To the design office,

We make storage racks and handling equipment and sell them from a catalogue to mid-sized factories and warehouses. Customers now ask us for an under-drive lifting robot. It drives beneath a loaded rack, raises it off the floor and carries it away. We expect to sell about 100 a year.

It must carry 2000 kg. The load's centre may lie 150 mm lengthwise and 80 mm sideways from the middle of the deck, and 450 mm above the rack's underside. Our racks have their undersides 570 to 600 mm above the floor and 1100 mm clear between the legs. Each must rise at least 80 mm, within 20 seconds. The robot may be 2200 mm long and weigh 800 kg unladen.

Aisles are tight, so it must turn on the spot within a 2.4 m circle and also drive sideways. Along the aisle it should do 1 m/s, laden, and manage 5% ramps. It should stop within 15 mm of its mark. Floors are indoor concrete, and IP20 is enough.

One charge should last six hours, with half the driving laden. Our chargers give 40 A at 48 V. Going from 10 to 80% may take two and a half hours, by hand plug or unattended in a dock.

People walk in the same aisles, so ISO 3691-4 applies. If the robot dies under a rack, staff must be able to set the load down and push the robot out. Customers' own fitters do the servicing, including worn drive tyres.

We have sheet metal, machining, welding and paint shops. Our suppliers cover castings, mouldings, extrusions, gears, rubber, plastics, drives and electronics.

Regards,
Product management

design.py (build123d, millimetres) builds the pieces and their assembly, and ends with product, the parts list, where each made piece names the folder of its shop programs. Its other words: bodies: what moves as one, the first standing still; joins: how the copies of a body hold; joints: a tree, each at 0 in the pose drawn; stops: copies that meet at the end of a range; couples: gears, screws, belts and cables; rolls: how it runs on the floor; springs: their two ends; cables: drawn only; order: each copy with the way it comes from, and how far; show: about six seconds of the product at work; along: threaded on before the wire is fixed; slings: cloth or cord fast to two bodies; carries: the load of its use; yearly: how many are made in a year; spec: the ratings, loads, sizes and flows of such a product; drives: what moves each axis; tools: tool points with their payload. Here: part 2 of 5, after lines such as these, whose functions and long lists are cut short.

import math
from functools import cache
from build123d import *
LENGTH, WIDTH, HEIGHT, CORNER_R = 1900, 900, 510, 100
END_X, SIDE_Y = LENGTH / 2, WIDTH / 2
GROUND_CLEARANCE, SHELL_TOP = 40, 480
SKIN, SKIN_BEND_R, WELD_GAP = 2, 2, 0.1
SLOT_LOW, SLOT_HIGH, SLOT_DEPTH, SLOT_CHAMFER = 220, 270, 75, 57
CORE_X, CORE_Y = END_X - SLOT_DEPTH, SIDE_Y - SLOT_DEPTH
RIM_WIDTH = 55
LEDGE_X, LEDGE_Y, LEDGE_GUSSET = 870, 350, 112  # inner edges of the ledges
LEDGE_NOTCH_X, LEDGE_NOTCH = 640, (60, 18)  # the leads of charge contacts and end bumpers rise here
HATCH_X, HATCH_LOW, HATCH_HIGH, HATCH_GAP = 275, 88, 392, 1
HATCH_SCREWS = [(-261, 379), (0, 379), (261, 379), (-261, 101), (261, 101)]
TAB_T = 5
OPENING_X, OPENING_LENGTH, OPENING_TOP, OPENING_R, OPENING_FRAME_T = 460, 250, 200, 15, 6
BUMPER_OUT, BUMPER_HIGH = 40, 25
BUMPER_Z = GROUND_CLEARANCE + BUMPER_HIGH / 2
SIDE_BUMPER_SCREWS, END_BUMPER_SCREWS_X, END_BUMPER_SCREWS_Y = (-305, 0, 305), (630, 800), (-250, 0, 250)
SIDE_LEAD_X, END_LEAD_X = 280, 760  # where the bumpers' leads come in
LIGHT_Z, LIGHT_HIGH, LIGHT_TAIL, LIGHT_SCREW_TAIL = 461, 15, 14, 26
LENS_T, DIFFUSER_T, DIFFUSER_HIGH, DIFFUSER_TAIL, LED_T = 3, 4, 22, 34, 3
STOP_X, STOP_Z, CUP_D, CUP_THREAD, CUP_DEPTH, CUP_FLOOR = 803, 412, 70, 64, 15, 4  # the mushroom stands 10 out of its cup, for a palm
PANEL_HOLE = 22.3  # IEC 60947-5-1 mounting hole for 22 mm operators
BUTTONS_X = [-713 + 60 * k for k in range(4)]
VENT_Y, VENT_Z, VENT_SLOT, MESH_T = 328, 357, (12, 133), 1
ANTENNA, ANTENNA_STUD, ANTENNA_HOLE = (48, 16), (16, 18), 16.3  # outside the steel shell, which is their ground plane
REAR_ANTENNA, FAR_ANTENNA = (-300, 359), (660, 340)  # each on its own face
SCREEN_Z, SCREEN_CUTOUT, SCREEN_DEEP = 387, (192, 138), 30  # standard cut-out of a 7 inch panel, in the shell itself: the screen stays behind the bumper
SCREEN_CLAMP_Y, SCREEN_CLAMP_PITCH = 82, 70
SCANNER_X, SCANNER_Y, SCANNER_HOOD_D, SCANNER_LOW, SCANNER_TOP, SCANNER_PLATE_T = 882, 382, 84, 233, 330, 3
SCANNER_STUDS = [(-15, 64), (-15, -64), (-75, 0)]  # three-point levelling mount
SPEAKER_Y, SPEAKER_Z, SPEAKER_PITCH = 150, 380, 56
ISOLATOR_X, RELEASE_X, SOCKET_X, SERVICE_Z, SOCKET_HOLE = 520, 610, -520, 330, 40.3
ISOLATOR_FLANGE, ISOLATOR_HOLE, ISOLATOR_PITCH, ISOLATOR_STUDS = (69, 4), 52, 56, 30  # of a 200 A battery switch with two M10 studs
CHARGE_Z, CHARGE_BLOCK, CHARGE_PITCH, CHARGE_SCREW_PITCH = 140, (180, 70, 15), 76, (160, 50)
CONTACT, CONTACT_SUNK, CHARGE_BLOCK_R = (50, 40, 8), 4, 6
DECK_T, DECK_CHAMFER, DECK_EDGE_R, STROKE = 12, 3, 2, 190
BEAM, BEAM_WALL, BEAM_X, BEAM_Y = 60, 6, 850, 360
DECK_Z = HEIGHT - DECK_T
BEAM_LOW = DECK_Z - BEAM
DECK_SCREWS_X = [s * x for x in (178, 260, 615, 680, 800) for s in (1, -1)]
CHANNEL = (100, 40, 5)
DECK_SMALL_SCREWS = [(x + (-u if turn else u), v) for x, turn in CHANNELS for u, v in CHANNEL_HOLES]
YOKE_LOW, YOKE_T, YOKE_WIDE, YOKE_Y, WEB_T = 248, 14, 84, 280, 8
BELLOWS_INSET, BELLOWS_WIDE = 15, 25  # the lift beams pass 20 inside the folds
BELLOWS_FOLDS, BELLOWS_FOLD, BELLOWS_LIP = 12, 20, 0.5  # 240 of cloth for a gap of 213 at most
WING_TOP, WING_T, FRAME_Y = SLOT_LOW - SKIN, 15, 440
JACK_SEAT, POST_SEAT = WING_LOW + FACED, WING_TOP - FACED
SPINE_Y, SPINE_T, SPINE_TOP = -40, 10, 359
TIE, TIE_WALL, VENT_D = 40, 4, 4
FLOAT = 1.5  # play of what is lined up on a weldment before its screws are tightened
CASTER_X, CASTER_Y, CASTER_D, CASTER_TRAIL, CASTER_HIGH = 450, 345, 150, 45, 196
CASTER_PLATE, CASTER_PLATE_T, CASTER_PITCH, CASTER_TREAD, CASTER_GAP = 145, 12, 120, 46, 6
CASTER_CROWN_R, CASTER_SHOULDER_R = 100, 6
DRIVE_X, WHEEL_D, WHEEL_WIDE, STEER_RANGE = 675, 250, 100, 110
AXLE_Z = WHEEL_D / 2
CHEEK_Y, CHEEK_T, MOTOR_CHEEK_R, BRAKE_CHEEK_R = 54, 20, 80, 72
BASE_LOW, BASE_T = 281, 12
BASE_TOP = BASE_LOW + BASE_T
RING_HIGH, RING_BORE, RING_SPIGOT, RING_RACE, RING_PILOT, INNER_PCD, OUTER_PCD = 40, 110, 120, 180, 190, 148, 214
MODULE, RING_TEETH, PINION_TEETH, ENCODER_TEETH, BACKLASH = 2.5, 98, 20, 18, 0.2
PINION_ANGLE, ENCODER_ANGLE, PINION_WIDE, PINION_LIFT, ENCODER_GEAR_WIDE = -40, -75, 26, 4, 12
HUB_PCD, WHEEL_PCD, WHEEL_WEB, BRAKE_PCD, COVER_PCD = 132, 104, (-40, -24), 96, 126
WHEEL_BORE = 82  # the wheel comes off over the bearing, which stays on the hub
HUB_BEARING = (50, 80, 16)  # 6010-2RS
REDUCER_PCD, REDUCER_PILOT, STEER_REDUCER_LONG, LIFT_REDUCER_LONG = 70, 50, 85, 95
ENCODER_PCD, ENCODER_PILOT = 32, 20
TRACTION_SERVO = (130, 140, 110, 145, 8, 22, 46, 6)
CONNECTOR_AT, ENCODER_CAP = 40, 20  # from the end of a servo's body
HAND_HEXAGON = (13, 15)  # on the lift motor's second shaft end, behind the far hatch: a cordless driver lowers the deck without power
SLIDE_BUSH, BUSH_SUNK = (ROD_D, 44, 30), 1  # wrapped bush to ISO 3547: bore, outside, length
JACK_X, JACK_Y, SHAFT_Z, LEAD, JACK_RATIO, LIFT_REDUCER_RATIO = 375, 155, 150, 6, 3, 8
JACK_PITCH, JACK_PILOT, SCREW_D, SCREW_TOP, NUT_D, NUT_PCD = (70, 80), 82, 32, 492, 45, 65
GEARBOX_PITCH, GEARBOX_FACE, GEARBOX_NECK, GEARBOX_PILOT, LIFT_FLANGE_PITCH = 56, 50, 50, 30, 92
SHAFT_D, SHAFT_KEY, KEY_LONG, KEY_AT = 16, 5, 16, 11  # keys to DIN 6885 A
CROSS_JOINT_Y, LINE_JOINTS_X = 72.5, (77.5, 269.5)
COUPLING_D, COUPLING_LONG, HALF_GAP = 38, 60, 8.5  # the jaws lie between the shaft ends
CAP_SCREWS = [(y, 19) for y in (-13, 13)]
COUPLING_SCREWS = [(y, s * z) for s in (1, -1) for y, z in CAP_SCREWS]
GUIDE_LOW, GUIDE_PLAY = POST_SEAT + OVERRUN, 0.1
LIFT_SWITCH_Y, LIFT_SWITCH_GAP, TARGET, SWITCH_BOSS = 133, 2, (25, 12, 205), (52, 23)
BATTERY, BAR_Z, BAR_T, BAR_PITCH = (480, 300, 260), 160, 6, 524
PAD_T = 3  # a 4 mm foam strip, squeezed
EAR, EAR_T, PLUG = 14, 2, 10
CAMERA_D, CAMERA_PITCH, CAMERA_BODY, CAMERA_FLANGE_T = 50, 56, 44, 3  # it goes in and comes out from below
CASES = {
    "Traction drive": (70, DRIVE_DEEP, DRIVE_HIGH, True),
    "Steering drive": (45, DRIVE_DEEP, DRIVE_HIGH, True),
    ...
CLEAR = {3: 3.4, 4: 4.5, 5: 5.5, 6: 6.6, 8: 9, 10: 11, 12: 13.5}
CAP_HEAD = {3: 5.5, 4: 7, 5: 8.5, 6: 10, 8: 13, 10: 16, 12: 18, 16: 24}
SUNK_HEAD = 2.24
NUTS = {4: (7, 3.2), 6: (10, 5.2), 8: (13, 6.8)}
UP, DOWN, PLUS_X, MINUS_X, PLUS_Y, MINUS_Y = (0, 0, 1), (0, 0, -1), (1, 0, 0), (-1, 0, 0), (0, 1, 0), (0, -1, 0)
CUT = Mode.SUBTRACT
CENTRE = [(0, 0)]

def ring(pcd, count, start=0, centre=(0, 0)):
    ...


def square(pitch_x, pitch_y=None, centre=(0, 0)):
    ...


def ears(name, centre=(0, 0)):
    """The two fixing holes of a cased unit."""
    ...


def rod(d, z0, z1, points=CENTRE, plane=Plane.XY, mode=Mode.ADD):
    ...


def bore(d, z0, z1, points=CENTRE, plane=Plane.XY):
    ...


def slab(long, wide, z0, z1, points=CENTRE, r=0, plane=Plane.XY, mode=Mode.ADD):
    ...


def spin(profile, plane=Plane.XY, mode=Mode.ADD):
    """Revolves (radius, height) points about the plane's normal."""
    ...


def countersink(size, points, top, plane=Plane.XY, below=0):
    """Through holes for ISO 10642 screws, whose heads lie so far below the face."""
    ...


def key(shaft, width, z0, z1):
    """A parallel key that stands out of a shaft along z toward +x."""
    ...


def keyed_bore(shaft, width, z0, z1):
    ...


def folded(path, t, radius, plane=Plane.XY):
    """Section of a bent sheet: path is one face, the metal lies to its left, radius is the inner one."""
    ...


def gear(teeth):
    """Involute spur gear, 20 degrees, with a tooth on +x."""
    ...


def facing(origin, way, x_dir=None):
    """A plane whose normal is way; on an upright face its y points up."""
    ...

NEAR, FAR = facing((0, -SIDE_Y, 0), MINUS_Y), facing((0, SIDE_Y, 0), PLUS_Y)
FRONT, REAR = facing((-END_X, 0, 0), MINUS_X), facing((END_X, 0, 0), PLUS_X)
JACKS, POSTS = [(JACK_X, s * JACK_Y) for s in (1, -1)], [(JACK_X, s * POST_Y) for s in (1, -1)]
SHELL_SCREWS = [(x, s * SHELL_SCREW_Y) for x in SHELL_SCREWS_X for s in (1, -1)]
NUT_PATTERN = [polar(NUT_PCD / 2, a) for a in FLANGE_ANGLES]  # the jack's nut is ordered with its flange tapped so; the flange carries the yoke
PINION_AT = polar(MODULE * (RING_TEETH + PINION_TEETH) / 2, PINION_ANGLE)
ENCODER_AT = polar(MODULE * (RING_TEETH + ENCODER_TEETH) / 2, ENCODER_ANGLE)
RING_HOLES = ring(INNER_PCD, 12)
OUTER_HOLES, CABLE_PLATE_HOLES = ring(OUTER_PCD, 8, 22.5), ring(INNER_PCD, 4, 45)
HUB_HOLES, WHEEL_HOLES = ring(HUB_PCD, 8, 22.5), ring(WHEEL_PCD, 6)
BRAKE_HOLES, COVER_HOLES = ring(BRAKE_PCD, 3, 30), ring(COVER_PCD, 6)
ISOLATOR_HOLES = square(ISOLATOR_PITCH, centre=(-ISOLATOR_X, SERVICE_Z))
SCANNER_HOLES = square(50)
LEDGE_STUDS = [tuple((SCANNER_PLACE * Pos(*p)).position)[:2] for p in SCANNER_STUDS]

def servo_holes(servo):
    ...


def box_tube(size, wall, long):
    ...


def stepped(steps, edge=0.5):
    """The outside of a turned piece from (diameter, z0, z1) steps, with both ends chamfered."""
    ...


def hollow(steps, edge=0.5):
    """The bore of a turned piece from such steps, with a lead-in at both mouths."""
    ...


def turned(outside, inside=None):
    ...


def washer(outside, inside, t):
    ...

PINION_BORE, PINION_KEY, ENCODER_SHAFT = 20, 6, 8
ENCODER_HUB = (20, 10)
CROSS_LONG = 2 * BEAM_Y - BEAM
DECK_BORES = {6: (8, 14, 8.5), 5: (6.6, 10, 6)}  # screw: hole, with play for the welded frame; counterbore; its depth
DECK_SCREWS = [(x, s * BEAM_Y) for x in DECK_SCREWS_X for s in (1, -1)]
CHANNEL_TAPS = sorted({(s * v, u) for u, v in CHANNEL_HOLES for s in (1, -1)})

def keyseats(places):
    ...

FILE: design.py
@cache
def make_yoke_web():
    high, top_y = BEAM_LOW - YOKE_LOW - YOKE_T, BEAM_Y + 20
    half = [(YOKE_Y, 0), (YOKE_Y, 75), (top_y, high - 25), (top_y, high)]
    with BuildPart() as part:
        with BuildSketch():
            Polygon(*half, *[(-y, z) for y, z in half[::-1]], align=None)
        extrude(amount=WEB_T)
        slab(170, high - 80, 0, WEB_T, [(0, high / 2)], r=30, mode=CUT)
        bore(80, 0, WEB_T, [(s * 195, high / 2) for s in (1, -1)])
    return part.part


@cache
def make_switch_target():
    wide, t, long = TARGET
    with BuildPart() as part:
        slab(long, wide, 0, t)
    return part.part


@cache
def make_lift_beam():
    with BuildPart() as part:
        box_tube(BEAM, BEAM_WALL, 2 * BEAM_X)
        bore(6, 0, BEAM / 2, [(x, 0) for x in DECK_SCREWS_X])
    return part.part


@cache
def make_end_tube():
    with BuildPart() as part:
        box_tube(TIE, TIE_WALL, CROSS_LONG)
        bore(VENT_D, 0, TIE / 2)
    return part.part


@cache
def make_cross_channel():
    wide, high, wall = CHANNEL
    with BuildPart() as part:
        with BuildSketch(Plane.YZ):
            Rectangle(wide, high, align=(Align.CENTER, Align.MIN))
            with Locations((0, wall)):
                Rectangle(wide - 2 * wall, high, align=(Align.CENTER, Align.MIN), mode=CUT)
        extrude(amount=CROSS_LONG / 2, both=True)
        bore(5, 0, wall, CHANNEL_TAPS)
    return part.part


@cache
def make_deck():
    with BuildPart() as part:
        with BuildSketch():
            RectangleRounded(LENGTH, WIDTH, CORNER_R)
        extrude(amount=DECK_T)
        chamfer(part.edges().group_by(Axis.Z)[-1], DECK_CHAMFER)
        fillet(part.edges().group_by(Axis.Z)[0], DECK_EDGE_R)  # hands reach under it
        for size, points in ((6, DECK_SCREWS), (5, DECK_SMALL_SCREWS)):
            hole, d, depth = DECK_BORES[size]
            with Locations(*[(x, y, DECK_T) for x, y in points]):
                CounterBoreHole(hole / 2, d / 2, depth)
    return part.part


# ================================================================ Shell: 2 mm sheet, welded and ground flush
# Its cut edges are rounded to 0.5 by hand before coating, which isn't drawn.

def pierce(plane, d, points):
    bore(d, -SKIN - 1, 1, points, plane)


def window(plane, size, points, r=0):
    slab(*size, -SKIN - 1, 1, points, r, plane, CUT)


def corner_path(inset, tail):
    """Round a corner about its centre, inset from the shell's outer face."""
    r = CORNER_R - inset
    return [(r, -tail), (r, r), (-tail, r)]


def upper_band(side):
    """Half of the upper shell on the side y > 0 (1) or y < 0 (-1); its seams lie above and below the screen and at the rear."""
    path = [(side * x, side * y) for x, y in ((END_X, 0), (END_X, SIDE_Y), (-END_X, SIDE_Y), (-END_X, 0))]
    face = FAR if side > 0 else NEAR
    extrude(folded(path, SKIN, CORNER_R - SKIN, Plane.XY.offset(SLOT_HIGH)), SHELL_TOP - SLOT_HIGH, dir=UP)
    window(face, (2 * HATCH_X, HATCH_HIGH - HATCH_LOW), [(0, (HATCH_HIGH + HATCH_LOW) / 2)], 3)
    pierce(face, CUP_THREAD + 0.4, [(s * STOP_X, STOP_Z) for s in (1, -1)])
    reach = CORNER_R + LIGHT_TAIL
    slab(2 * reach, 2 * reach, LIGHT_Z - LIGHT_HIGH / 2, LIGHT_Z + LIGHT_HIGH / 2, [(s * END_X, side * SIDE_Y) for s in (1, -1)], mode=CUT)
    screw_in = CORNER_R + LIGHT_SCREW_TAIL
    pierce(face, CLEAR[4], [(s * (END_X - screw_in), LIGHT_Z) for s in (1, -1)])
    pierce(REAR, CLEAR[4], [(side * (SIDE_Y - screw_in), LIGHT_Z)])
    pierce(FRONT, CLEAR[4], [(-side * (SIDE_Y - screw_in), LIGHT_Z)])
    window(FRONT, SCREEN_CUTOUT, [(0, SCREEN_Z)], 1)


@cache
def make_near_band():
    with BuildPart() as part:
        upper_band(-1)
        pierce(NEAR, PANEL_HOLE, [(x, STOP_Z) for x in BUTTONS_X])
        pierce(REAR, ANTENNA_HOLE, [REAR_ANTENNA])
    return part.part


@cache
def make_far_band():
    speaker = (SPEAKER_Y, SPEAKER_Z)
    with BuildPart() as part:
        upper_band(1)
        window(FRONT, VENT_SLOT, [(-VENT_Y, VENT_Z)], 2)
        pierce(FAR, ANTENNA_HOLE, [FAR_ANTENNA])
        pierce(FAR, ISOLATOR_HOLE, [(-ISOLATOR_X, SERVICE_Z)])
        pierce(FAR, CLEAR[4], ISOLATOR_HOLES)
        pierce(FAR, PANEL_HOLE, [(-RELEASE_X, SERVICE_Z)])
        pierce(FAR, SOCKET_HOLE, [(-SOCKET_X, SERVICE_Z)])
        pierce(REAR, 5, [speaker, *ring(20, 6, 0, speaker), *ring(40, 12, 0, speaker)])  # speaker grille
        pierce(REAR, CLEAR[4], square(SPEAKER_PITCH, centre=speaker))
    return part.part


def wheel_openings():
    for face in (NEAR, FAR):
        window(face, (OPENING_LENGTH, 2 * OPENING_TOP), [(s * OPENING_X, 0) for s in (1, -1)], OPENING_R)


def end_band():
    """The lower shell round the end at +x; its seams lie over the wheel openings."""
    path = [(OPENING_X, -SIDE_Y), (END_X, -SIDE_Y), (END_X, SIDE_Y), (OPENING_X, SIDE_Y)]
    extrude(folded(path, SKIN, CORNER_R - SKIN, Plane.XY.offset(GROUND_CLEARANCE)), SLOT_LOW - GROUND_CLEARANCE, dir=UP)
    wheel_openings()
    pierce(NEAR, CLEAR[5], [(x, BUMPER_Z) for x in END_BUMPER_SCREWS_X])
    pierce(FAR, CLEAR[5], [(-x, BUMPER_Z) for x in END_BUMPER_SCREWS_X])
    pierce(REAR, CLEAR[5], [(y, BUMPER_Z) for y in END_BUMPER_SCREWS_Y])
    pierce(FAR, 10, [(-END_LEAD_X, BUMPER_Z)])


@cache
def make_front_skirt():
    with BuildPart() as part:
        end_band()
    return part.part


@cache
def make_rear_skirt():
    with BuildPart() as part:
        end_band()
        pierce(REAR, 34, [(s * CHARGE_PITCH / 2, CHARGE_Z) for s in (1, -1)])
        pierce(REAR, 6.4, square(*CHARGE_SCREW_PITCH, centre=(0, CHARGE_Z)))  # for M5 clinch nuts
    return part.part


@cache
def make_side_skirt():
    with BuildPart() as part:
        with BuildSketch():
            with Locations((0, GROUND_CLEARANCE)):
                Rectangle(2 * OPENING_X, SLOT_LOW - GROUND_CLEARANCE, align=(Align.CENTER, Align.MIN))
            with Locations((OPENING_X, 0), (-OPENING_X, 0)):
                RectangleRounded(OPENING_LENGTH, 2 * OPENING_TOP, OPENING_R, mode=CUT)
            with Locations((0, HATCH_LOW)):
                RectangleRounded(2 * HATCH_X, HATCH_HIGH - HATCH_LOW, 3, align=(Align.CENTER, Align.MIN), mode=CUT)
        extrude(amount=SKIN)
        bore(CLEAR[5], 0, SKIN, [(x, BUMPER_Z) for x in SIDE_BUMPER_SCREWS])
        bore(10, 0, SKIN, [(SIDE_LEAD_X, BUMPER_Z)])
    return part.part


@cache
def make_opening_frame():
    with BuildPart() as part:
        with BuildSketch():
            with Locations((0, GROUND_CLEARANCE)):
                Rectangle(OPENING_LENGTH + 36, WING_TOP - 3 - GROUND_CLEARANCE, align=(Align.CENTER, Align.MIN))
            RectangleRounded(OPENING_LENGTH, 2 * OPENING_TOP, OPENING_R, mode=CUT)
        extrude(amount=OPENING_FRAME_T)
    return part.part


def half_ring(from_x, inner_x, inner_y, gusset=0, inner_r=0):
    """A flat U that lies inside the shell, round the end at +x."""
    inset = SKIN + WELD_GAP
    with BuildSketch() as outline:
        RectangleRounded(LENGTH - 2 * inset, WIDTH - 2 * inset, CORNER_R - inset)
        if gusset:
            Polygon((0, -inner_y), (inner_x, -inner_y), (inner_x, inner_y - gusset), (inner_x - gusset, inner_y), (0, inner_y), align=None, mode=CUT)
        else:
            RectangleRounded(2 * inner_x, 2 * inner_y, inner_r, mode=CUT)
        with Locations((from_x, 0)):
            Rectangle(LENGTH, LENGTH, align=(Align.MAX, Align.CENTER), mode=CUT)
    return outline.sketch


@cache
def make_lower_ledge():
    with BuildPart() as part:
        extrude(half_ring(HATCH_X, LEDGE_X, LEDGE_Y, gusset=45), SKIN)
        bore(6 + FLOAT, 0, SKIN, SHELL_SCREWS)
        slab(LEDGE_NOTCH[0], 2 * LEDGE_NOTCH[1], 0, SKIN, [(LEDGE_NOTCH_X, LEDGE_Y)], r=5, mode=CUT)
    return part.part


@cache
def make_upper_ledge():
    with BuildPart() as part:
        extrude(half_ring(HATCH_X, CORE_X - SKIN, CORE_Y - SKIN, gusset=LEDGE_GUSSET), SKIN)
        bore(SCANNER_HOOD_D + 4, 0, SKIN, [(SCANNER_X, SCANNER_Y)])
        bore(CLEAR[6], 0, SKIN, LEDGE_STUDS)
    return part.part


@cache
def make_top_rim():
    with BuildPart() as part:
        extrude(half_ring(0, END_X - RIM_WIDTH, SIDE_Y - RIM_WIDTH, inner_r=CORNER_R - RIM_WIDTH), SKIN)
    return part.part


@cache
def make_slot_wall():
    """The back of the scanner slot; one corner is cut off to clear the scanner."""
    path = [(HATCH_X, -CORE_Y), (CORE_X, -CORE_Y), (CORE_X, CORE_Y - SLOT_CHAMFER), (CORE_X - SLOT_CHAMFER, CORE_Y), (HATCH_X, CORE_Y)]
    with BuildPart() as part:
        extrude(folded(path, SKIN, SKIN_BEND_R), SLOT_HIGH - SLOT_LOW, dir=UP)
    return part.part


def hatch_half(path):
    """Its outer face lies at y = 0, and it steps in round the slot."""
    part = extrude(folded(path, SKIN, SKIN_BEND_R, Plane.YZ), HATCH_X - HATCH_GAP, both=True)
    fillet([e for e in part.edges().filter_by(Axis.Y) if not SLOT_LOW - 10 < e.center().Z < SLOT_HIGH + 10], 2)
    pierce(Plane.XZ, CLEAR[5], HATCH_SCREWS)


@cache
def make_hatch_top():
    with BuildPart() as part:
        hatch_half([(0, HATCH_HIGH - HATCH_GAP), (0, SLOT_HIGH), (SLOT_DEPTH, SLOT_HIGH), (SLOT_DEPTH, SLOT_LOW)])
    return part.part


@cache
def make_hatch_foot():  # welded to the top at the back of the slot, which is too deep for the brake
    with BuildPart() as part:
        hatch_half([(SLOT_DEPTH + 2 * SKIN, SLOT_LOW), (0, SLOT_LOW), (0, HATCH_LOW + HATCH_GAP)])
    return part.part


@cache
def make_hatch_tab():
    with BuildPart() as part:
        slab(22, 40, 0, TAB_T, [(0, 9)], r=3)
        bore(5, 0, TAB_T)
    return part.part


@cache
def make_screen_clamp():
    """Screwed to the back of the screen, its leg bears on the shell"""
    reach = SCREEN_CUTOUT[0] / 2 + 7 - SCREEN_CLAMP_Y
    with BuildPart() as part:
        extrude(folded([(-9, -SKIN), (reach, -SKIN), (reach, SCREEN_DEEP - SKIN)], SKIN, SKIN_BEND_R, Plane.XZ), SCREEN_CLAMP_PITCH / 2 + 10, both=True)
        bore(CLEAR[4], -SKIN, 0, [(0, s * SCREEN_CLAMP_PITCH / 2) for s in (1, -1)])
    return part.part


def corner_strip(inset, t, high, tail):
    extrude(folded(corner_path(inset, tail), t, CORNER_R - inset - t), high / 2, both=True)


@cache
def make_light_lens():
    with BuildPart() as part:
        corner_strip(SKIN - LENS_T, LENS_T, LIGHT_HIGH - 0.6, LIGHT_TAIL - 0.3)
    return part.part


@cache
def make_light_diffuser():
    with BuildPart() as part:
        corner_strip(SKIN + WELD_GAP, DIFFUSER_T, DIFFUSER_HIGH, DIFFUSER_TAIL)
        bore(CLEAR[4], 0, CORNER_R, [(-LIGHT_SCREW_TAIL, 0)], Plane.YZ)
        bore(CLEAR[4], -CORNER_R, 0, [(-LIGHT_SCREW_TAIL, 0)], Plane.XZ)
    return part.part


CUP_FLANGE_T, CUP_THREAD_LONG, CUP_PITCH, CUP_NUT = 2, 12, 1, (76, 8)
CUP_BACK = -CUP_DEPTH - CUP_FLOOR
CUP_OUTSIDE = stepped([(CUP_THREAD - 3, CUP_BACK, -CUP_THREAD_LONG), (CUP_THREAD, -CUP_THREAD_LONG, 0), (CUP_D, 0, CUP_FLANGE_T)])
CUP_INSIDE = hollow([(PANEL_HOLE, CUP_BACK, -CUP_DEPTH), (CUP_THREAD - 8, -CUP_DEPTH, CUP_FLANGE_T)])
CUP_NUT_OUTSIDE = stepped([(CUP_NUT[0], 0, CUP_NUT[1])])


@cache
def make_stop_cup():
    with BuildPart() as part:
        turned(CUP_OUTSIDE, CUP_INSIDE)
    return part.part


@cache
def make_cup_nut():
    with BuildPart() as part:
        turned(CUP_NUT_OUTSIDE)
        bore(CUP_THREAD, 0, CUP_NUT[1])
    return part.part


@cache
def make_scanner_plate():
    with BuildPart() as part:
        with BuildSketch() as outline:
            Polygon((38, 36), (-6, 76), (-26, 76), (-87, 10), (-87, -10), (-26, -76), (-6, -76), (38, -36), align=None)
            fillet(outline.vertices(), 8)
        extrude(amount=SCANNER_PLATE_T)
        bore(CLEAR[6], 0, SCANNER_PLATE_T, SCANNER_STUDS)
        bore(CLEAR[5], 0, SCANNER_PLATE_T, SCANNER_HOLES)
    return part.part


CONTACTS = [(s * CHARGE_PITCH / 2, 0) for s in (1, -1)]
CONTACT_POCKET = (CONTACT[0] + 0.5, CONTACT[1] + 0.5, 6.5)


@cache
def make_charge_block():
    long, wide, t = CHARGE_BLOCK
    with BuildPart() as part:
        slab(long, wide, 0, t, r=CHARGE_BLOCK_R)
        slab(*CONTACT_POCKET[:2], t - CONTACT_SUNK, t, CONTACTS, r=CONTACT_POCKET[2], mode=CUT)
        bore(CLEAR[8], 0, t, CONTACTS)
        bore(CLEAR[5], 0, t, square(*CHARGE_SCREW_PITCH))
    return part.part


@cache
def make_charge_contact():
    with BuildPart() as part:
        slab(*CONTACT[:2], 0, CONTACT[2], r=7)
        countersink(8, CENTRE, CONTACT[2])
    return part.part


# ================================================================ Bought: fasteners

def hex_socket(across, z0, z1):
    with BuildSketch(Plane.XY.offset(z0)) as hexagon:
        RegularPolygon(across / 2, 6, major_radius=False)
    extrude(hexagon.sketch, z1 - z0, mode=CUT)


def hexagon(across, z0, z1, plane=Plane.XY):
    with BuildSketch(plane.offset(z0)) as outline:
        RegularPolygon(across / 2, 6, major_radius=False)
    extrude(outline.sketch, z1 - z0)


def shank(d, long):
    tip = min(0.12 * d, 0.6)
    return [(0, -long), (d / 2 - tip, -long), (d / 2, tip - long)]


@cache
def make_cap_screw(d, long):
    r = CAP_HEAD[d] / 2
    with BuildPart() as part:
        spin([*shank(d, long), (d / 2, 0), (r, 0), (r, 0.9 * d), (0.9 * r, d), (0, d)])
        hex_socket(0.8 * d, 0.45 * d, d)
    return part.part


@cache
def make_sunk_screw(d, long):
    r = SUNK_HEAD * d / 2
    with BuildPart() as part:
        spin([*shank(d, long), (d / 2, d / 2 - r), (r, 0), (0, 0)])
        hex_socket(0.62 * d, -0.44 * d, 0)
    return part.part


@cache
def make_button_screw(d, long):
    r, high = {4: 3.8, 5: 4.75, 6: 5.25}[d], 0.55 * d
    with BuildPart() as part:
        with BuildSketch(Plane.XZ):
            with BuildLine():
                Polyline((0.4 * r, high), (0, high), *shank(d, long), (d / 2, 0), (r, 0), (r, 0.15 * high))
                RadiusArc((r, 0.15 * high), (0.4 * r, high), -1.3 * r)
            make_face()
        revolve(axis=Axis.Z)
        hex_socket(0.6 * d, 0.4 * high, high)
    return part.part


@cache
def make_set_screw(d, long):
    with BuildPart() as part:
        spin([*shank(d, long), (d / 2, 0), (0, 0)])
        hex_socket(d / 2, -0.4 * long, 0)
    return part.part


@cache
def make_nut(d, across=None, high=None):
    across, high = (across, high) if across else NUTS[d]
    with BuildPart() as part:
        hexagon(across, 0, high)
        bore(d, 0, high)
    return part.part


@cache
def make_lock_nut(d, high):
    across, flats = NUTS[d]
    with BuildPart() as part:
        hexagon(across, 0, flats)
        rod(0.94 * across, flats, high)
        bore(d, 0, high)
    return part.part


@cache
def make_hex_bolt(d, long, across, high):
    with BuildPart() as part:
        spin([*shank(d, long), (d / 2, 0), (0, 0)])
        hexagon(across, 0, high)
    return part.part


@cache
def make_dowel(d, long):
    with BuildPart() as part:
        turned(stepped([(d, 0, long)], 0.1 * d))
    return part.part


@cache
def make_threaded_rod(d, long):
    with BuildPart() as part:
        turned(stepped([(d, -long, 0)], 0.1 * d))
    return part.part


@cache
def make_clinch_nut():
    with BuildPart() as part:
        spin([(2.5, -0.9), (3.2, -0.9), (3.2, 0), (4.35, 0), (4.35, 2), (2.5, 2)])
    return part.part


@cache
def make_washer(outside, inside, t):
    return washer(outside, inside, t)


@cache
def make_shaft_key():
    with BuildPart() as part:
        with BuildSketch(Plane.YZ):
            SlotOverall(KEY_LONG - 0.1, SHAFT_KEY, rotation=90)
        extrude(amount=SHAFT_KEY)
    return part.part


@cache
def make_slide_bush():
    inside, outside, long = SLIDE_BUSH
    with BuildPart() as part:
        turned(stepped([(outside, 0, long)], 0.4), hollow([(inside + GUIDE_PLAY, 0, long)], 0.4))
    return part.part


# ================================================================ Bought: casters

FORK_LOW, FORK_T, FORK_Y, FORK_HEAD_D, RACE_D, RACE_Z = 155, 10, 52, 140, 124, 173
FORK_SIDE = [(-CASTER_TRAIL - 22, 92), (-CASTER_TRAIL - 18, 58), (8 - CASTER_TRAIL, 50), (20, 90), (44, 126), (32, FORK_LOW), (-28, FORK_LOW)]


@cache
def make_caster_plate():
    low, pin = CASTER_HIGH - CASTER_PLATE_T, FORK_LOW + 4
    with BuildPart() as part:
        slab(CASTER_PLATE, CASTER_PLATE, low, CASTER_HIGH, r=10)
        spin([(0, pin + 0.1), (24, pin + 0.1), (24, pin + 5.9), (15, pin + 5.9), (15, RACE_Z), (RACE_D / 2, RACE_Z), (RACE_D / 2, low), (0, low)])  # upper race and king pin
        bore(CLEAR[12], low, CASTER_HIGH, square(CASTER_PITCH))
    return part.part


@cache
def make_caster_fork():
    axle = facing((-CASTER_TRAIL, 0, CASTER_D / 2), MINUS_Y)
    outer, pin = FORK_Y + FORK_T, FORK_LOW + 4
    with BuildPart() as part:
        with BuildSketch(Plane.XZ.offset(FORK_Y), Plane.XZ.offset(-outer)) as legs:
            Polygon(*FORK_SIDE, align=None)
            fillet([v for v in legs.vertices() if v.Y < FORK_LOW], 18)
        extrude(amount=FORK_T)
        with BuildSketch(Plane.XY.offset(FORK_LOW)):
            Circle(FORK_HEAD_D / 2)
            Rectangle(FORK_HEAD_D, 2 * outer, mode=Mode.INTERSECT)
        extrude(amount=FORK_T)
        rod(RACE_D - 6, FORK_LOW + FORK_T, RACE_Z - 0.05)
        bore(48.2, pin, pin + 6)
        bore(30.1, pin, RACE_Z)
        rod(20, -outer, outer, plane=axle)
        for s in (1, -1):  # spacers beside the wheels, bolt head and nut
            rod(30, *sorted((s * (CASTER_GAP / 2 + CASTER_TREAD + 0.1), s * FORK_Y)), plane=axle)
            hexagon(30, *sorted((s * outer, s * (outer + 15))), plane=axle)
        rod(30, 0.1 - CASTER_GAP / 2, CASTER_GAP / 2 - 0.1, plane=axle)
    return part.part

@cache
def make_caster_wheel():
    r, h = CASTER_D / 2, CASTER_TREAD / 2
    shoulder = r - CASTER_CROWN_R + math.sqrt(CASTER_CROWN_R**2 - h**2)
    side = [(10.05, h), (24, h), (27, h - 8), (r - 19, h - 8), (r - 16, h), (shoulder, h)]
    with BuildPart() as part:
        with BuildSketch(Plane.XZ) as section:
            with BuildLine():
                Polyline(*side[::-1], *[(u, -v) for u, v in side])
                ThreePointArc((shoulder, -h), (r, 0), (shoulder, h))
            make_face()
            fillet(section.vertices().group_by(Axis.X)[-1], CASTER_SHOULDER_R)
        revolve(axis=Axis.Z)
    return part.part


# ================================================================ Bought: servos and reducers

def connector_at(servo):
    """The middle of a servo's connector block, which stands on its +y side."""
    return (0, servo[0] / 2 + 8, CONNECTOR_AT - servo[1])


@cache
def make_servo_stator(servo, by_hand=False):
    """Flange face at z = 0, body toward -z, encoder cap at its end; a shaft that is turned by hand comes through the cap."""
    frame, long, pilot, _, screw, shaft, _, _ = servo
    flange = 1.5 * screw
    with BuildPart() as part:
        slab(frame, frame, -long, 0, r=0.08 * frame)
        slab(3 * screw, 3 * screw, -long, -flange, ring(servo[3] + 1.4 * screw, 4, 45), r=screw, mode=CUT)
        bore(CLEAR[screw], -flange, 0, servo_holes(servo))
        rod(pilot - 0.03, 0, 3)
        rod(min(0.8 * frame, 70), -long - ENCODER_CAP, -long)
        slab(44, 16, CONNECTOR_AT - 15 - long, CONNECTOR_AT + 15 - long, [connector_at(servo)[:2]], r=3)
        bore(0.5 * frame + 1, 20 - long, -20)
        bore(shaft + 0.06, -long - ENCODER_CAP if by_hand else 5 - long, 3)
    return part.part


@cache
def make_servo_rotor(servo, by_hand=False):
    frame, long, _, _, _, shaft, reach, width = servo
    end = -long - ENCODER_CAP if by_hand else 6 - long
    with BuildPart() as part:
        turned(stepped([(shaft, end, 20.1 - long), (0.5 * frame, 20.1 - long, -20.1), (shaft, -20.1, reach)]))
        key(shaft, width, reach - 22, reach - 2)
        if by_hand:
            hexagon(HAND_HEXAGON[0], end - HAND_HEXAGON[1], end)
    return part.part


@cache
def make_reducer_case(servo, long, flanged):
    """In-line planetary reducer: output face at z = 0, the servo's adapter at -long."""
    frame, _, pilot, _, screw, _, _, _ = servo
    with BuildPart() as part:
        rod(80, 20 - long, 0)
        slab(frame + 2, frame + 2, -long, 20 - long, r=0.1 * frame)
        rod(REDUCER_PILOT - 0.03, 0, 3)
        if flanged:
            slab(110, 110, -10, 0, r=8)
            bore(CLEAR[8], -10, 0, square(LIFT_FLANGE_PITCH))
        else:
            bore(6, -14, 0, ring(REDUCER_PCD, 4, 45))
        bore(screw, -long, 15 - long, servo_holes(servo))
        bore(pilot, -long, 4 - long)
        bore(25.06, -20, 3)
        bore(58.4, -45, -20)
        bore(32.06, -long, -45)
        bore(38.4, 8 - long, 14 - long)
    return part.part


@cache
def make_reducer_carrier(shoulder, reach, tapped):
    with BuildPart() as part:
        turned(stepped([(58, -44.9, -20.1), (25, -20.1, shoulder), (PINION_BORE - 0.02, shoulder, reach)]))
        key(PINION_BORE, PINION_KEY, shoulder + 2, reach - 2)
        bore(14.2, -45, -25)
        if tapped:
            bore(6, reach - 16, reach)
    return part.part


@cache
def make_reducer_sun(servo, long):
    with BuildPart() as part:
        turned(stepped([(32, 5 - long, 8.1 - long), (38, 8.1 - long, 13.9 - long), (32, 13.9 - long, -45.1), (14, -45.1, -25.2)]))
        keyed_bore(servo[5], servo[7], -long, servo[6] + 1 - long)
    return part.part


# The parts on the axle are built along z, which runs from the brake to the motor with the wheel's middle at 0.
CHEEK_OUT = CHEEK_Y + CHEEK_T
BEARING_Z = 3.5 - CHEEK_OUT  # 1.5 clear of the brake's spigot
BRAKE_LONG, SUN_D = 44, 20


@cache
def make_hub_case():
    with BuildPart() as part:
        spin([(60.03, -10), (82, -10), (85, -7), (85, CHEEK_Y), (54.98, CHEEK_Y), (54.98, CHEEK_Y + 8), (20.03, CHEEK_Y + 8), (20.03, 48.1), (26.2, 48.1), (26.2, 39.9), (20.03, 39.9), (20.03, 30), (60.03, 30), (60.03, 14.1), (66.2, 14.1), (66.2, 3.9), (60.03, 3.9)])
        bore(8, CHEEK_Y - 16, CHEEK_Y, HUB_HOLES)
    return part.part


@cache
def make_hub_carrier():
    inside, _, wide = HUB_BEARING
    steps = [(inside, BEARING_Z, BEARING_Z + wide), (inside + 7, BEARING_Z + wide, WHEEL_WEB[0]), (WHEEL_BORE - 0.03, *WHEEL_WEB), (130, WHEEL_WEB[1], -10.5), (120, -10.5, 4), (132, 4, 14), (120, 14, 29.9)]
    with BuildPart() as part:
        turned(stepped(steps, 1))
        bore(SUN_D + 0.06, BEARING_Z, 30)
        bore(40.4, 20, 30)
        bore(10, WHEEL_WEB[1], WHEEL_WEB[1] + 20, WHEEL_HOLES)
    return part.part


@cache
def make_hub_sun():
    tip = CHEEK_OUT - TRACTION_SERVO[6]
    with BuildPart() as part:
        turned(stepped([(SUN_D, -CHEEK_OUT - 24, 20.1), (40, 20.1, 40), (52, 40, 48), (40, 48, CHEEK_Y + 6)]))
        keyed_bore(TRACTION_SERVO[5], TRACTION_SERVO[7], tip - 1, CHEEK_OUT)
        key(SUN_D, 6, -CHEEK_OUT - 22, -CHEEK_OUT - 6)
    return part.part


@cache
def make_wheel_centre():
    h = WHEEL_WIDE / 2
    with BuildPart() as part:
        spin([(WHEEL_BORE / 2, WHEEL_WEB[0]), (88, WHEEL_WEB[0]), (94, -h), (105, -h), (105, h), (95, h), (92, WHEEL_WEB[1]), (WHEEL_BORE / 2, WHEEL_WEB[1])])
        bore(CLEAR[10], *WHEEL_WEB, WHEEL_HOLES)
    return part.part


@cache
def make_wheel_tyre():
    with BuildPart() as part:
        rod(WHEEL_D, -WHEEL_WIDE / 2, WHEEL_WIDE / 2)
        fillet(part.edges().filter_by(GeomType.CIRCLE), 6)
        bore(210, -WHEEL_WIDE / 2, WHEEL_WIDE / 2)
    return part.part


@cache
def make_bearing_inner():
    inside, _, wide = HUB_BEARING
    with BuildPart() as part:
        spin([(inside / 2, 0), (29.5, 0), (29.5, 4), (34, 4), (34, wide - 4), (29.5, wide - 4), (29.5, wide), (inside / 2, wide)])
    return part.part


@cache
def make_bearing_outer():
    _, outside, wide = HUB_BEARING
    with BuildPart() as part:
        spin([(29.55, 0.5), (35, 0.5), (35, 0), (outside / 2, 0), (outside / 2, wide), (35, wide), (35, wide - 0.5), (29.55, wide - 0.5), (29.55, wide - 3.95), (34.05, wide - 3.95), (34.05, 3.95), (29.55, 3.95)])
    return part.part


@cache
def make_brake_body():
    """Mounting face at z = 0; its spigot centres it in the bearing's seat."""
    with BuildPart() as part:
        spin([(36, -2), (39.95, -2), (39.95, 0), (55, 0), (55, BRAKE_LONG), (18, BRAKE_LONG), (18, 16.2), (38.5, 16.2), (38.5, 7.8), (18, 7.8), (18, 1), (36, 1)])
        bore(CLEAR[6], 0, BRAKE_LONG, BRAKE_HOLES)
        bore(11, 25, BRAKE_LONG, BRAKE_HOLES)
    return part.part


@cache
def make_brake_disc():
    with BuildPart() as part:
        turned(stepped([(35.8, 4, 8), (76, 8, 16), (35.8, 16, 24)]))
        keyed_bore(SUN_D, 6, 0, 24)
    return part.part


@cache
def make_slewing_outer():
    race = RING_RACE / 2 + 0.05
    with BuildPart() as part:
        extrude(gear(RING_TEETH).moved(Pos(Z=5)), 24)
        rod(232, 29, RING_HIGH)
        rod(RING_PILOT - 0.05, RING_HIGH, RING_HIGH + 3)
        spin([(0, 0), (race, 0), (race, 13.95), (race + 6, 13.95), (race + 6, 26.05), (race, 26.05), (race, RING_HIGH + 3), (0, RING_HIGH + 3)], mode=CUT)
        bore(8, RING_HIGH - 20, RING_HIGH, OUTER_HOLES)
    return part.part


@cache
def make_slewing_inner():
    race, top, spigot = RING_RACE / 2, RING_HIGH - 5, (RING_SPIGOT - 0.04) / 2
    with BuildPart() as part:
        spin([(RING_BORE / 2, -3), (spigot - 0.5, -3), (spigot, -2.5), (spigot, 0), (race, 0), (race, 14), (race + 6, 14), (race + 6, 26), (race, 26), (race, top), (RING_BORE / 2, top)])
        with Locations(*[(x, y, top) for x, y in RING_HOLES]):
            CounterBoreHole(CLEAR[8] / 2, 7.5, 10)
        bore(5, top - 12, top, CABLE_PLATE_HOLES)
    return part.part


@cache
def make_grommet(hole, t):
    r, lip = hole / 2, 4 if hole > 30 else 2
    with BuildPart() as part:
        spin([(r - lip, -lip), (r + lip - 1, -lip), (r + lip, 0), (r, 0), (r, t), (r + lip, t), (r + lip - 1, t + lip), (r - lip, t + lip), (r - lip - 1, t / 2)])
    return part.part


@cache
def make_edge_trim(wide, high, r, t, open_below=False):
    """A U-section laid round the edge of a window in a plate."""
    with BuildPart() as part:
        slab(wide + 6, high + 6, -2, t + 2, r=r + 3)
        slab(wide + 8, high + 8, 0, t, mode=CUT)
        slab(wide, high, 0, t, r=r)
        slab(wide - 4, high - 4, -2, t + 2, r=r - 2, mode=CUT)
        if open_below:
            slab(2 * wide, 4 * r, -2, t + 2, [(0, -high / 2 - r)], mode=CUT)
    return part.part


ENCODER_LONG, ENCODER_GEAR_Z = 50, BASE_T + 8


@cache
def make_encoder_case():
    with BuildPart() as part:
        turned(stepped([(40, -ENCODER_LONG, 0), (ENCODER_PILOT - 0.03, 0, 8)]))
        bore(3, -10, 0, ring(ENCODER_PCD, 3, 90))
        bore(ENCODER_SHAFT + 0.05, -10, 8)
        bore(26, -16, -10)
    return part.part


@cache
def make_encoder_shaft():
    top = ENCODER_GEAR_Z + ENCODER_GEAR_WIDE + ENCODER_HUB[1]
    with BuildPart() as part:
        turned(stepped([(25, -15.9, -10.1), (ENCODER_SHAFT - 0.02, -10.1, top)], 0.3))
        slab(2, ENCODER_SHAFT, top - 12, top, [(ENCODER_SHAFT / 2 + 0.5, 0)], mode=CUT)  # flat for the set screw
    return part.part


@cache
def make_proximity_switch():
    """M12 x 1 barrel; it senses at z = 0."""
    with BuildPart() as part:
        rod(12, -35, 0)
        rod(9, -45, -35)
    return part.part


# ================================================================ Bought: jacks and bevel gearboxes

JACK_INPUT_Z = SHAFT_Z - JACK_SEAT
JACK_STUB, NUT_FLANGE_T, NUT_LONG = JACK_Y - CROSS_JOINT_Y - HALF_GAP, 14, 60
SAFETY_NUT, WEAR_GAP, JACK_SPIGOT = (45, 18), 2, 4
MITRE = [(8, 12), (11.8, 12), (21.8, 22), (18, 26), (8, 26)]  # pitch cone of a 1:1 bevel wheel


def keyed_shaft(z0, z1, keys):
    turned(stepped([(SHAFT_D, z0, z1)]))
    for z in keys:
        key(SHAFT_D, SHAFT_KEY, z - KEY_LONG / 2, z + KEY_LONG / 2)


@cache
def make_jack_case():
    """Mounting face at z = 0, input along y."""
    with BuildPart() as part:
        slab(90, 100, JACK_INPUT_Z - 35, 0, r=6)
        rod(JACK_PILOT - 0.04, 0, JACK_SPIGOT)
        bore(8, -18, 0, square(*JACK_PITCH))
        bore(76, JACK_INPUT_Z - 24, JACK_INPUT_Z + 28)
        bore(35.06, JACK_INPUT_Z, JACK_SPIGOT)
        bore(62.4, -22, -4)  # thrust bearings
        bore(SHAFT_D + 0.06, -50, 50, [(0, JACK_INPUT_Z)], Plane.XZ)
        for z0 in (41, -47):
            bore(26.4, z0, z0 + 6, [(0, JACK_INPUT_Z)], Plane.XZ)
    return part.part


@cache
def make_jack_input():
    """The end toward the gearbox gets a key."""
    with BuildPart() as part:
        keyed_shaft(-JACK_STUB, JACK_STUB, ())
        keyseats((KEY_AT - JACK_STUB, JACK_STUB - KEY_AT))
        spin([(8, 26), (8.6, 26), (11.6, 35), (8, 35)])
        for z0 in (41.1, -46.9):
            rod(26, z0, z0 + 5.8)
    return part.part


@cache
def make_jack_screw():  # the trapezoidal thread is left off
    z, r, top = JACK_INPUT_Z, SCREW_D / 2, SCREW_TOP - JACK_SEAT
    with BuildPart() as part:
        spin([(0, z + 8.9), (26, z + 8.9), (35, z + 11.9), (35, z + 26), (17.5, z + 26), (17.5, -21.9), (31, -21.9), (31, -4.1), (17.5, -4.1), (17.5, JACK_SPIGOT), (r, JACK_SPIGOT),
              (r, top - 1), (r - 1, top), (0, top)])
    return part.part


@cache
def make_jack_nut():
    """The top of its flange lies at z = 0. The safety nut runs idle below it and takes the load if the thread wears through."""
    d, long = SAFETY_NUT
    gap = -NUT_FLANGE_T - WEAR_GAP
    with BuildPart() as part:
        turned(stepped([(d, gap - long, gap), (d - 7, gap, -NUT_FLANGE_T), (80, -NUT_FLANGE_T, 0), (NUT_D, 0, NUT_LONG - NUT_FLANGE_T)], 1))
        bore(SCREW_D + 0.06, gap - long, NUT_LONG)
        bore(6, -NUT_FLANGE_T, 0, NUT_PATTERN)
    return part.part


def bevel_room(half):
    """Inside of a bevel gearbox: the through shaft lies along x, the input comes down z."""
    slab(56, 56, -28, 28, r=4, mode=CUT)
    bore(SHAFT_D + 0.06, -half, half, plane=Plane.YZ)
    for x0 in (31, -37):
        bore(26.4, x0, x0 + 6, plane=Plane.YZ)


GEARBOX_FOOT = facing((0, -JACK_INPUT_Z, 0), PLUS_Y)


@cache
def make_end_gearbox_case():
    """Its foot lies as far above the shafts as that of a jack."""
    with BuildPart() as part:
        slab(80, 80, JACK_INPUT_Z - 40, 0, r=6, plane=GEARBOX_FOOT)
        rod(GEARBOX_PILOT - 0.03, 0, 3, plane=GEARBOX_FOOT)
        rod(GEARBOX_NECK, 40, GEARBOX_FACE + 15)
        bevel_room(40)
        bore(SHAFT_D + 0.06, 0, GEARBOX_FACE + 15)
        bore(26.4, 40, 52)
        bore(8, -18, 0, square(GEARBOX_PITCH), GEARBOX_FOOT)
    return part.part


@cache
def make_gearbox_through_shaft(reach):
    with BuildPart() as part:
        keyed_shaft(-reach, reach, (KEY_AT - reach, reach - KEY_AT))
        spin(MITRE)
        for z0 in (31.1, -36.9):
            rod(26, z0, z0 + 5.8)
    return part.part


@cache
def make_end_gearbox_input():
    reach = JACK_X - LINE_JOINTS_X[1] - HALF_GAP
    with BuildPart() as part:
        keyed_shaft(12, reach, [reach - KEY_AT])
        spin(MITRE)
        rod(26, 40.1, 51.9)
    return part.part


@cache
def make_middle_gearbox_case():
    with BuildPart() as part:
        slab(90, 90, SPINE_Y, GEARBOX_FACE - 12, r=6)
        slab(110, 110, GEARBOX_FACE - 12, GEARBOX_FACE, r=8)
        bevel_room(45)
        bore(32.06, 0, GEARBOX_FACE)
        bore(40.4, 33, 41)
        bore(REDUCER_PILOT, GEARBOX_FACE - 4, GEARBOX_FACE)
        bore(8, GEARBOX_FACE - 12, GEARBOX_FACE, square(LIFT_FLANGE_PITCH))
        bore(8, SPINE_Y, SPINE_Y + 12, square(GEARBOX_PITCH))
    return part.part


@cache
def make_middle_gearbox_input():
    with BuildPart() as part:
        spin([(0, 12), *MITRE[1:4], (16, 26), (16, 33.1), (20, 33.1), (20, 40.9), (16, 40.9), (16, GEARBOX_FACE - 5), (0, GEARBOX_FACE - 5)])
        keyed_bore(PINION_BORE, PINION_KEY, 21, GEARBOX_FACE)
    return part.part


@cache
def make_coupling_cap():
    with BuildPart() as part:
        rod(COUPLING_D, HALF_GAP, COUPLING_LONG / 2)
        slab(COUPLING_D, COUPLING_D, 0, COUPLING_LONG, [(0.5 - COUPLING_D / 2, 0)], mode=CUT)
        keyed_bore(SHAFT_D, SHAFT_KEY, 0, COUPLING_LONG)
        bore(CLEAR[5], 0, COUPLING_D, CAP_SCREWS, Plane.YZ)
        bore(9, 7, COUPLING_D, CAP_SCREWS, Plane.YZ)
    return part.part


@cache
def make_coupling_base():
    """Both half hubs with the jaws and the spider between them, as one solid"""
    with BuildPart() as part:
        rod(COUPLING_D, -COUPLING_LONG / 2, COUPLING_LONG / 2)
        for s in (1, -1):
            hub = sorted((s * (HALF_GAP - 0.5), s * COUPLING_LONG))
            slab(COUPLING_D, 2 * COUPLING_D, *hub, [(COUPLING_D / 2 - 0.5, 0)], mode=CUT)
            bore(SHAFT_D, *hub)
        bore(5, -COUPLING_D, 0, COUPLING_SCREWS, Plane.YZ)
    return part.part


# ================================================================ Bought: bumpers, sensors and panel fittings

def bumper_section(plane):
    """Rubber sensing edge on its rail; the shell's face is at x = 0."""
    r = BUMPER_HIGH / 2
    with BuildSketch(plane) as section:
        Rectangle(BUMPER_OUT - r, BUMPER_HIGH, align=(Align.MIN, Align.CENTER))
        with Locations((BUMPER_OUT - r, 0)):
            Circle(r)
    return section.sketch


END_BUMPER_X = OPENING_X + OPENING_LENGTH / 2 + 2
END_BUMPER_HOLES = [((x, s * SIDE_Y, 0), (0, s, 0)) for x in END_BUMPER_SCREWS_X for s in (1, -1)] + [((END_X, y, 0), PLUS_X) for y in END_BUMPER_SCREWS_Y]
SIDE_BUMPER_HOLES = [((x, 0, 0), MINUS_Y) for x in SIDE_BUMPER_SCREWS]


@cache
def make_end_bumper():
    with BuildPart() as part:
        with BuildLine() as path:
            FilletPolyline((END_BUMPER_X, -SIDE_Y), (END_X, -SIDE_Y), (END_X, SIDE_Y), (END_BUMPER_X, SIDE_Y), radius=CORNER_R - 0.5)
        sweep(bumper_section(facing((END_BUMPER_X, -SIDE_Y, 0), MINUS_X)), path.line)
        for mouth, way in END_BUMPER_HOLES:
            bore(5, 0, 11, plane=facing(mouth, way))
    return part.part


@cache
def make_side_bumper():
    with BuildPart() as part:
        extrude(bumper_section(facing((0, 0, 0), MINUS_X)), OPENING_X - OPENING_LENGTH / 2 - 2, both=True)
        for mouth, way in SIDE_BUMPER_HOLES:
            bore(5, 0, 11, plane=facing(mouth, way))
    return part.part


@cache
def make_scanner():
    """It hangs head down from z = 0 and looks along +x."""
    neck, low, r = SLOT_HIGH + 5 - SCANNER_TOP, SCANNER_LOW - SCANNER_TOP, SCANNER_HOOD_D / 2
    with BuildPart() as part:
        with BuildSketch() as outline:
            Circle(50)
            Rectangle(50, 100, align=(Align.MAX, Align.CENTER))
            fillet(outline.vertices().group_by(Axis.X)[0], 8)
        extrude(amount=neck)
        spin([(0, low), (r - 3, low), (r, low + 3), (r, low + 9), (r - 1.5, low + 10), (r - 0.5, neck - 12), (r, neck - 11), (r, neck), (0, neck)])
        bore(5, -10, 0, SCANNER_HOLES)
        rod(15, 50, 62, [(s * 28, neck / 2) for s in (1, -1)], facing((0, 0, 0), MINUS_X))  # M12 sockets
    return part.part


SCREEN_GLASS, SCREEN_BEZEL = (156, 92), (204, 150, 5)
SCREEN_HOLES = square(2 * SCREEN_CLAMP_Y, SCREEN_CLAMP_PITCH)


@cache
def make_screen():
    with BuildPart() as part:
        slab(*SCREEN_BEZEL[:2], 0, SCREEN_BEZEL[2], r=5)
        chamfer(part.edges().group_by(Axis.Z)[-1], 1.5)
        slab(SCREEN_CUTOUT[0] - 2, SCREEN_CUTOUT[1] - 2, -SCREEN_DEEP, 0, r=3)
        slab(*SCREEN_GLASS, 2, SCREEN_BEZEL[2], mode=CUT)
        slab(*(v + 8 for v in SCREEN_GLASS), 1, 3.5, mode=CUT)
        bore(4, 4, 5, [(89, 16 * k) for k in (-1, 0, 1)])  # status lamps
        bore(4, -SCREEN_DEEP, 10 - SCREEN_DEEP, SCREEN_HOLES)
        slab(40, 16, -SCREEN_DEEP - 6, -SCREEN_DEEP, [(30, -40)])  # socket
    return part.part


@cache
def make_screen_glass():
    with BuildPart() as part:
        slab(*(v + 8 for v in SCREEN_GLASS), 1, 3.5)
    return part.part


STOP_BODY, BUTTON_BODY, SERVICE_BODY = 38, 34, 45


@cache
def make_stop_switch():
    with BuildPart() as part:
        spin([(0, -STOP_BODY), (10, -STOP_BODY), (10, -18), (11, -18), (11, 0), (14.5, 0), (14.5, 10), (8, 10), (8, 14), (0, 14)])
    return part.part


@cache
def make_stop_mushroom():
    with BuildPart() as part:
        with BuildSketch(Plane.XZ):
            with BuildLine():
                Polyline((0, 27), (0, 14), (18, 14), (20, 16), (20, 21))
                TangentArc((0, 27), (20, 21), tangent=(1, 0))
            make_face()
        revolve(axis=Axis.Z)
    return part.part


@cache
def make_push_button():
    with BuildPart() as part:
        spin([(0, -BUTTON_BODY), (10, -BUTTON_BODY), (10, -18), (11, -18), (11, 0), (14.5, 0), (14.5, 0.8), (13.3, 2), (9.6, 2), (9.6, 1), (9, 1), (9, 2), (0, 2)])
    return part.part


@cache
def make_isolator():
    side, t = ISOLATOR_FLANGE
    with BuildPart() as part:
        slab(side, side, 0, t, r=6)
        rod(ISOLATOR_HOLE - 0.5, 17 - SERVICE_BODY, 0)
        rod(10, -SERVICE_BODY, 0, [(0, s * ISOLATOR_STUDS / 2) for s in (1, -1)])
        spin([(0, t), (26, t), (24, t + 8), (0, t + 8)])
        slab(12, 46, t, t + 24, r=5)
        bore(CLEAR[4], 0, t, square(ISOLATOR_PITCH))
    return part.part


@cache
def make_release_switch():
    with BuildPart() as part:
        spin([(0, -BUTTON_BODY), (10, -BUTTON_BODY), (10, -18), (11, -18), (11, 0), (14.5, 0), (14.5, 4), (12, 6), (0, 6)])
        slab(2.5, 9, 0, 6, mode=CUT)
    return part.part


@cache
def make_bellows():
    """Closes the gap between top rim and deck, drawn folded"""
    wide, high = BELLOWS_WIDE, DECK_Z - SHELL_TOP
    x, y, pitch = END_X - BELLOWS_INSET, SIDE_Y - BELLOWS_INSET, (high - 2 * BELLOWS_LIP) / BELLOWS_FOLDS
    folds = [(-BELLOWS_FOLD * (k % 2), BELLOWS_LIP + k * pitch) for k in range(BELLOWS_FOLDS + 1)]
    inner = [(u - wide + BELLOWS_FOLD, z) for u, z in folds[::-1]]
    with BuildPart() as part:
        with BuildLine() as path:
            FilletPolyline((0, -y), (x, -y), (x, y), (0, y), radius=CORNER_R - BELLOWS_INSET)
        with BuildSketch(facing((0, -y, 0), MINUS_X)) as section:
            Polygon((0, 0), *folds, (0, high), (-wide, high), (-wide, high - BELLOWS_LIP), *inner, (-wide, BELLOWS_LIP), (-wide, 0), align=None)
        sweep(section.sketch, path.line)
        mirror(about=Plane.YZ)
    return part.part


@cache
def make_charge_socket():
    with BuildPart() as part:
        spin([(0, -SERVICE_BODY), (18, -SERVICE_BODY), (18, -18), (20, -18), (20, 0), (26, 0), (26, 4), (22, 5), (22, 14), (20, 16), (0, 16)])
    return part.part


@cache
def make_led_strip():
    with BuildPart() as part:
        corner_strip(SKIN + WELD_GAP + DIFFUSER_T + 0.05, LED_T, 10, LIGHT_TAIL)
    return part.part


@cache
def make_antenna():
    with BuildPart() as part:
        rod(ANTENNA[0], 0, ANTENNA[1])
        fillet(part.edges().group_by(Axis.Z)[-1], 8)
        rod(ANTENNA_STUD[0], -ANTENNA_STUD[1], 0)
    return part.part


@cache
def make_vent_mesh():
    with BuildPart() as part:
        slab(VENT_SLOT[0] + 14, VENT_SLOT[1] + 16, 0, MESH_T, r=3)
    return part.part


@cache
def make_speaker():
    with BuildPart() as part:
        slab(68, 68, 0, 3, r=6)
        spin([(0, 3), (28, 3), (18, 16), (18, 28), (0, 28)])
        spin([(0, 0), (26, 0), (8, 10), (0, 8)], mode=CUT)
        bore(CLEAR[4], 0, 3, square(SPEAKER_PITCH))
    return part.part


# ================================================================ Bought: battery and electrics

BATTERY_PLUG = (170, 200)


@cache
def make_battery():
    """Built from the middle of its lower front edge."""
    long, deep, high = BATTERY
    with BuildPart() as part:
        slab(long, deep, 0, high, [(0, deep / 2)], r=6)
        slab(160, 30, 215, 229, [(-60, -15)], r=6)  # handle
        slab(132, 20, 215, 229, [(-60, -10)], mode=CUT)
        slab(70, 24, BATTERY_PLUG[1] - 5, BATTERY_PLUG[1] + 45, [(BATTERY_PLUG[0], -12)])  # 175 A plug with signal pins
    return part.part


@cache
def make_battery_pad():
    with BuildPart() as part:
        slab(BATTERY[0] - 40, 30, 0, PAD_T)
    return part.part


@cache
def make_camera():
    """The top of its flange lies at z = 0; it looks down."""
    with BuildPart() as part:
        slab(68, 68, -CAMERA_FLANGE_T, 0, r=5)
        slab(CAMERA_BODY, CAMERA_BODY, 0, 20, r=4)
        spin([(0, -14), (9, -14), (12, -18), (CAMERA_D / 2, -18), (CAMERA_D / 2, -CAMERA_FLANGE_T), (0, -CAMERA_FLANGE_T)])
        bore(CLEAR[4], -CAMERA_FLANGE_T, 0, square(CAMERA_PITCH))
    return part.part


SOCKET_PITCH, SOCKET_ROWS = 13, (13, 33)  # the safety controller has both rows
SOCKETS = {"Controller": 5, "Network switch": 3, "Radio": 2, "Safety controller": 8}
DRIVE_PORTS = (112, 92, 72, 54, 38)
TOP_PORTS = {"48 V": -50, "CAN": -25, "stop": 0, "24 V": 25, "encoder": 50}


def socket_x(name, k):
    return (k - (SOCKETS[name] - 1) / 2) * SOCKET_PITCH


@cache
def make_cased(name):
    """A drive, controller or other unit on its base plate, with its sockets or studs."""
    long, wide, high, along_x = CASES[name]
    with BuildPart() as part:
        slab(long + 2 * EAR * along_x, wide + 2 * EAR * (not along_x), 0, EAR_T, r=2)
        if name in ("Contactor", "Socket contactor"):
            rod(long, 0, high - 10)
            rod(12, high - 10, high, [(s * 14, 0) for s in (1, -1)])
        else:
            slab(long, wide, 0, high, r=2)
        if name.endswith("drive"):
            for z in DRIVE_PORTS:
                slab(long - 16, PLUG, z - 7, z + 7, [(0, -(wide + PLUG) / 2)])
            slab(24, 18, high, high + PLUG, [(0, y) for y in TOP_PORTS.values()])
            slab(8, 5, EAR_T + 12, high, [(long / 2, y) for y in range(-55, 56, 10) if abs(y) > 10], mode=CUT)  # fins
        elif name in SOCKETS:
            for z in SOCKET_ROWS[:2 if name == "Safety controller" else 1]:
                slab(11, PLUG, z - 6, z + 6, [(socket_x(name, k), s * (wide + PLUG) / 2) for k in range(SOCKETS[name]) for s in (1, -1)])
        elif name in ("Converter", "Chopper", "Braking resistor"):
            slab(4, wide, high - 6, high, [(x, 0) for x in range(10 - long // 2, long // 2 - 5, 10)], mode=CUT)  # fins
        bore(CLEAR[4], 0, EAR_T, ears(name))
    return part.part


# ================================================================ Where the copies sit

ENDS = [Location(), Rot(Z=180)]  # rear, front
SIDES = (1, -1)


def at(origin, way=UP, x_dir=None):
    return facing(origin, way, x_dir).location


def on(base, points, z=0.0, flip=False):
    """Places on a face: upright on it, or hanging from it."""
    base = base.location if isinstance(base, Plane) else base
    return [base * Pos(x, y, z) * Rot(X=180 * flip) for x, y in points]


def level(points, z, flip=False):
    return on(Location(), points, z, flip)


def both_ends(places):
    return [end * p for end in ENDS for p in places]


def in_units(places):
    return both_ends([Pos(DRIVE_X, 0) * p for p in places])


def in_casters(places):
    return both_ends([Pos(CASTER_X, s * CASTER_Y) * p for s in SIDES for p in places])


def meshed(centre, angle, teeth, z):
    """A gear on the slewing ring, turned so that its teeth stand in the ring's gaps."""
    return Pos(*centre, z) * Rot(Z=angle + 180 + 180 / teeth + angle * RING_TEETH / teeth)


HALF_TURN = Rot(Z=180)
AXLE = at((0, 0, AXLE_Z), PLUS_Y)
MOTOR_FACE, BRAKE_FACE = at((0, CHEEK_OUT, AXLE_Z), MINUS_Y), at((0, -CHEEK_OUT, AXLE_Z), MINUS_Y)
STEER_REDUCER = Pos(*PINION_AT, BASE_LOW) * HALF_TURN
STEER_MOTOR = STEER_REDUCER * Pos(Z=-STEER_REDUCER_LONG)
PINION = meshed(PINION_AT, PINION_ANGLE, PINION_TEETH, BASE_LOW)
PINION_LOW = BASE_T + PINION_LIFT
ENCODER = meshed(ENCODER_AT, ENCODER_ANGLE, ENCODER_TEETH, BASE_LOW)
INNER_TOP = BASE_TOP + RING_HIGH - 5
LIFT_REDUCER = at((0, GEARBOX_FACE, SHAFT_Z), MINUS_Y)
LIFT_MOTOR = LIFT_REDUCER * Pos(Z=-LIFT_REDUCER_LONG)
CROSS_COUPLINGS = both_ends([at((JACK_X, s * CROSS_JOINT_Y, SHAFT_Z), PLUS_Y, PLUS_X) for s in SIDES])
# The end gearboxes are alike and stand turned about, so both cross shafts turn the same way; all four jacks face the same way, pinion at +y.
ALL_JACKS = [(s * x, s * y) for s in SIDES for x, y in JACKS]
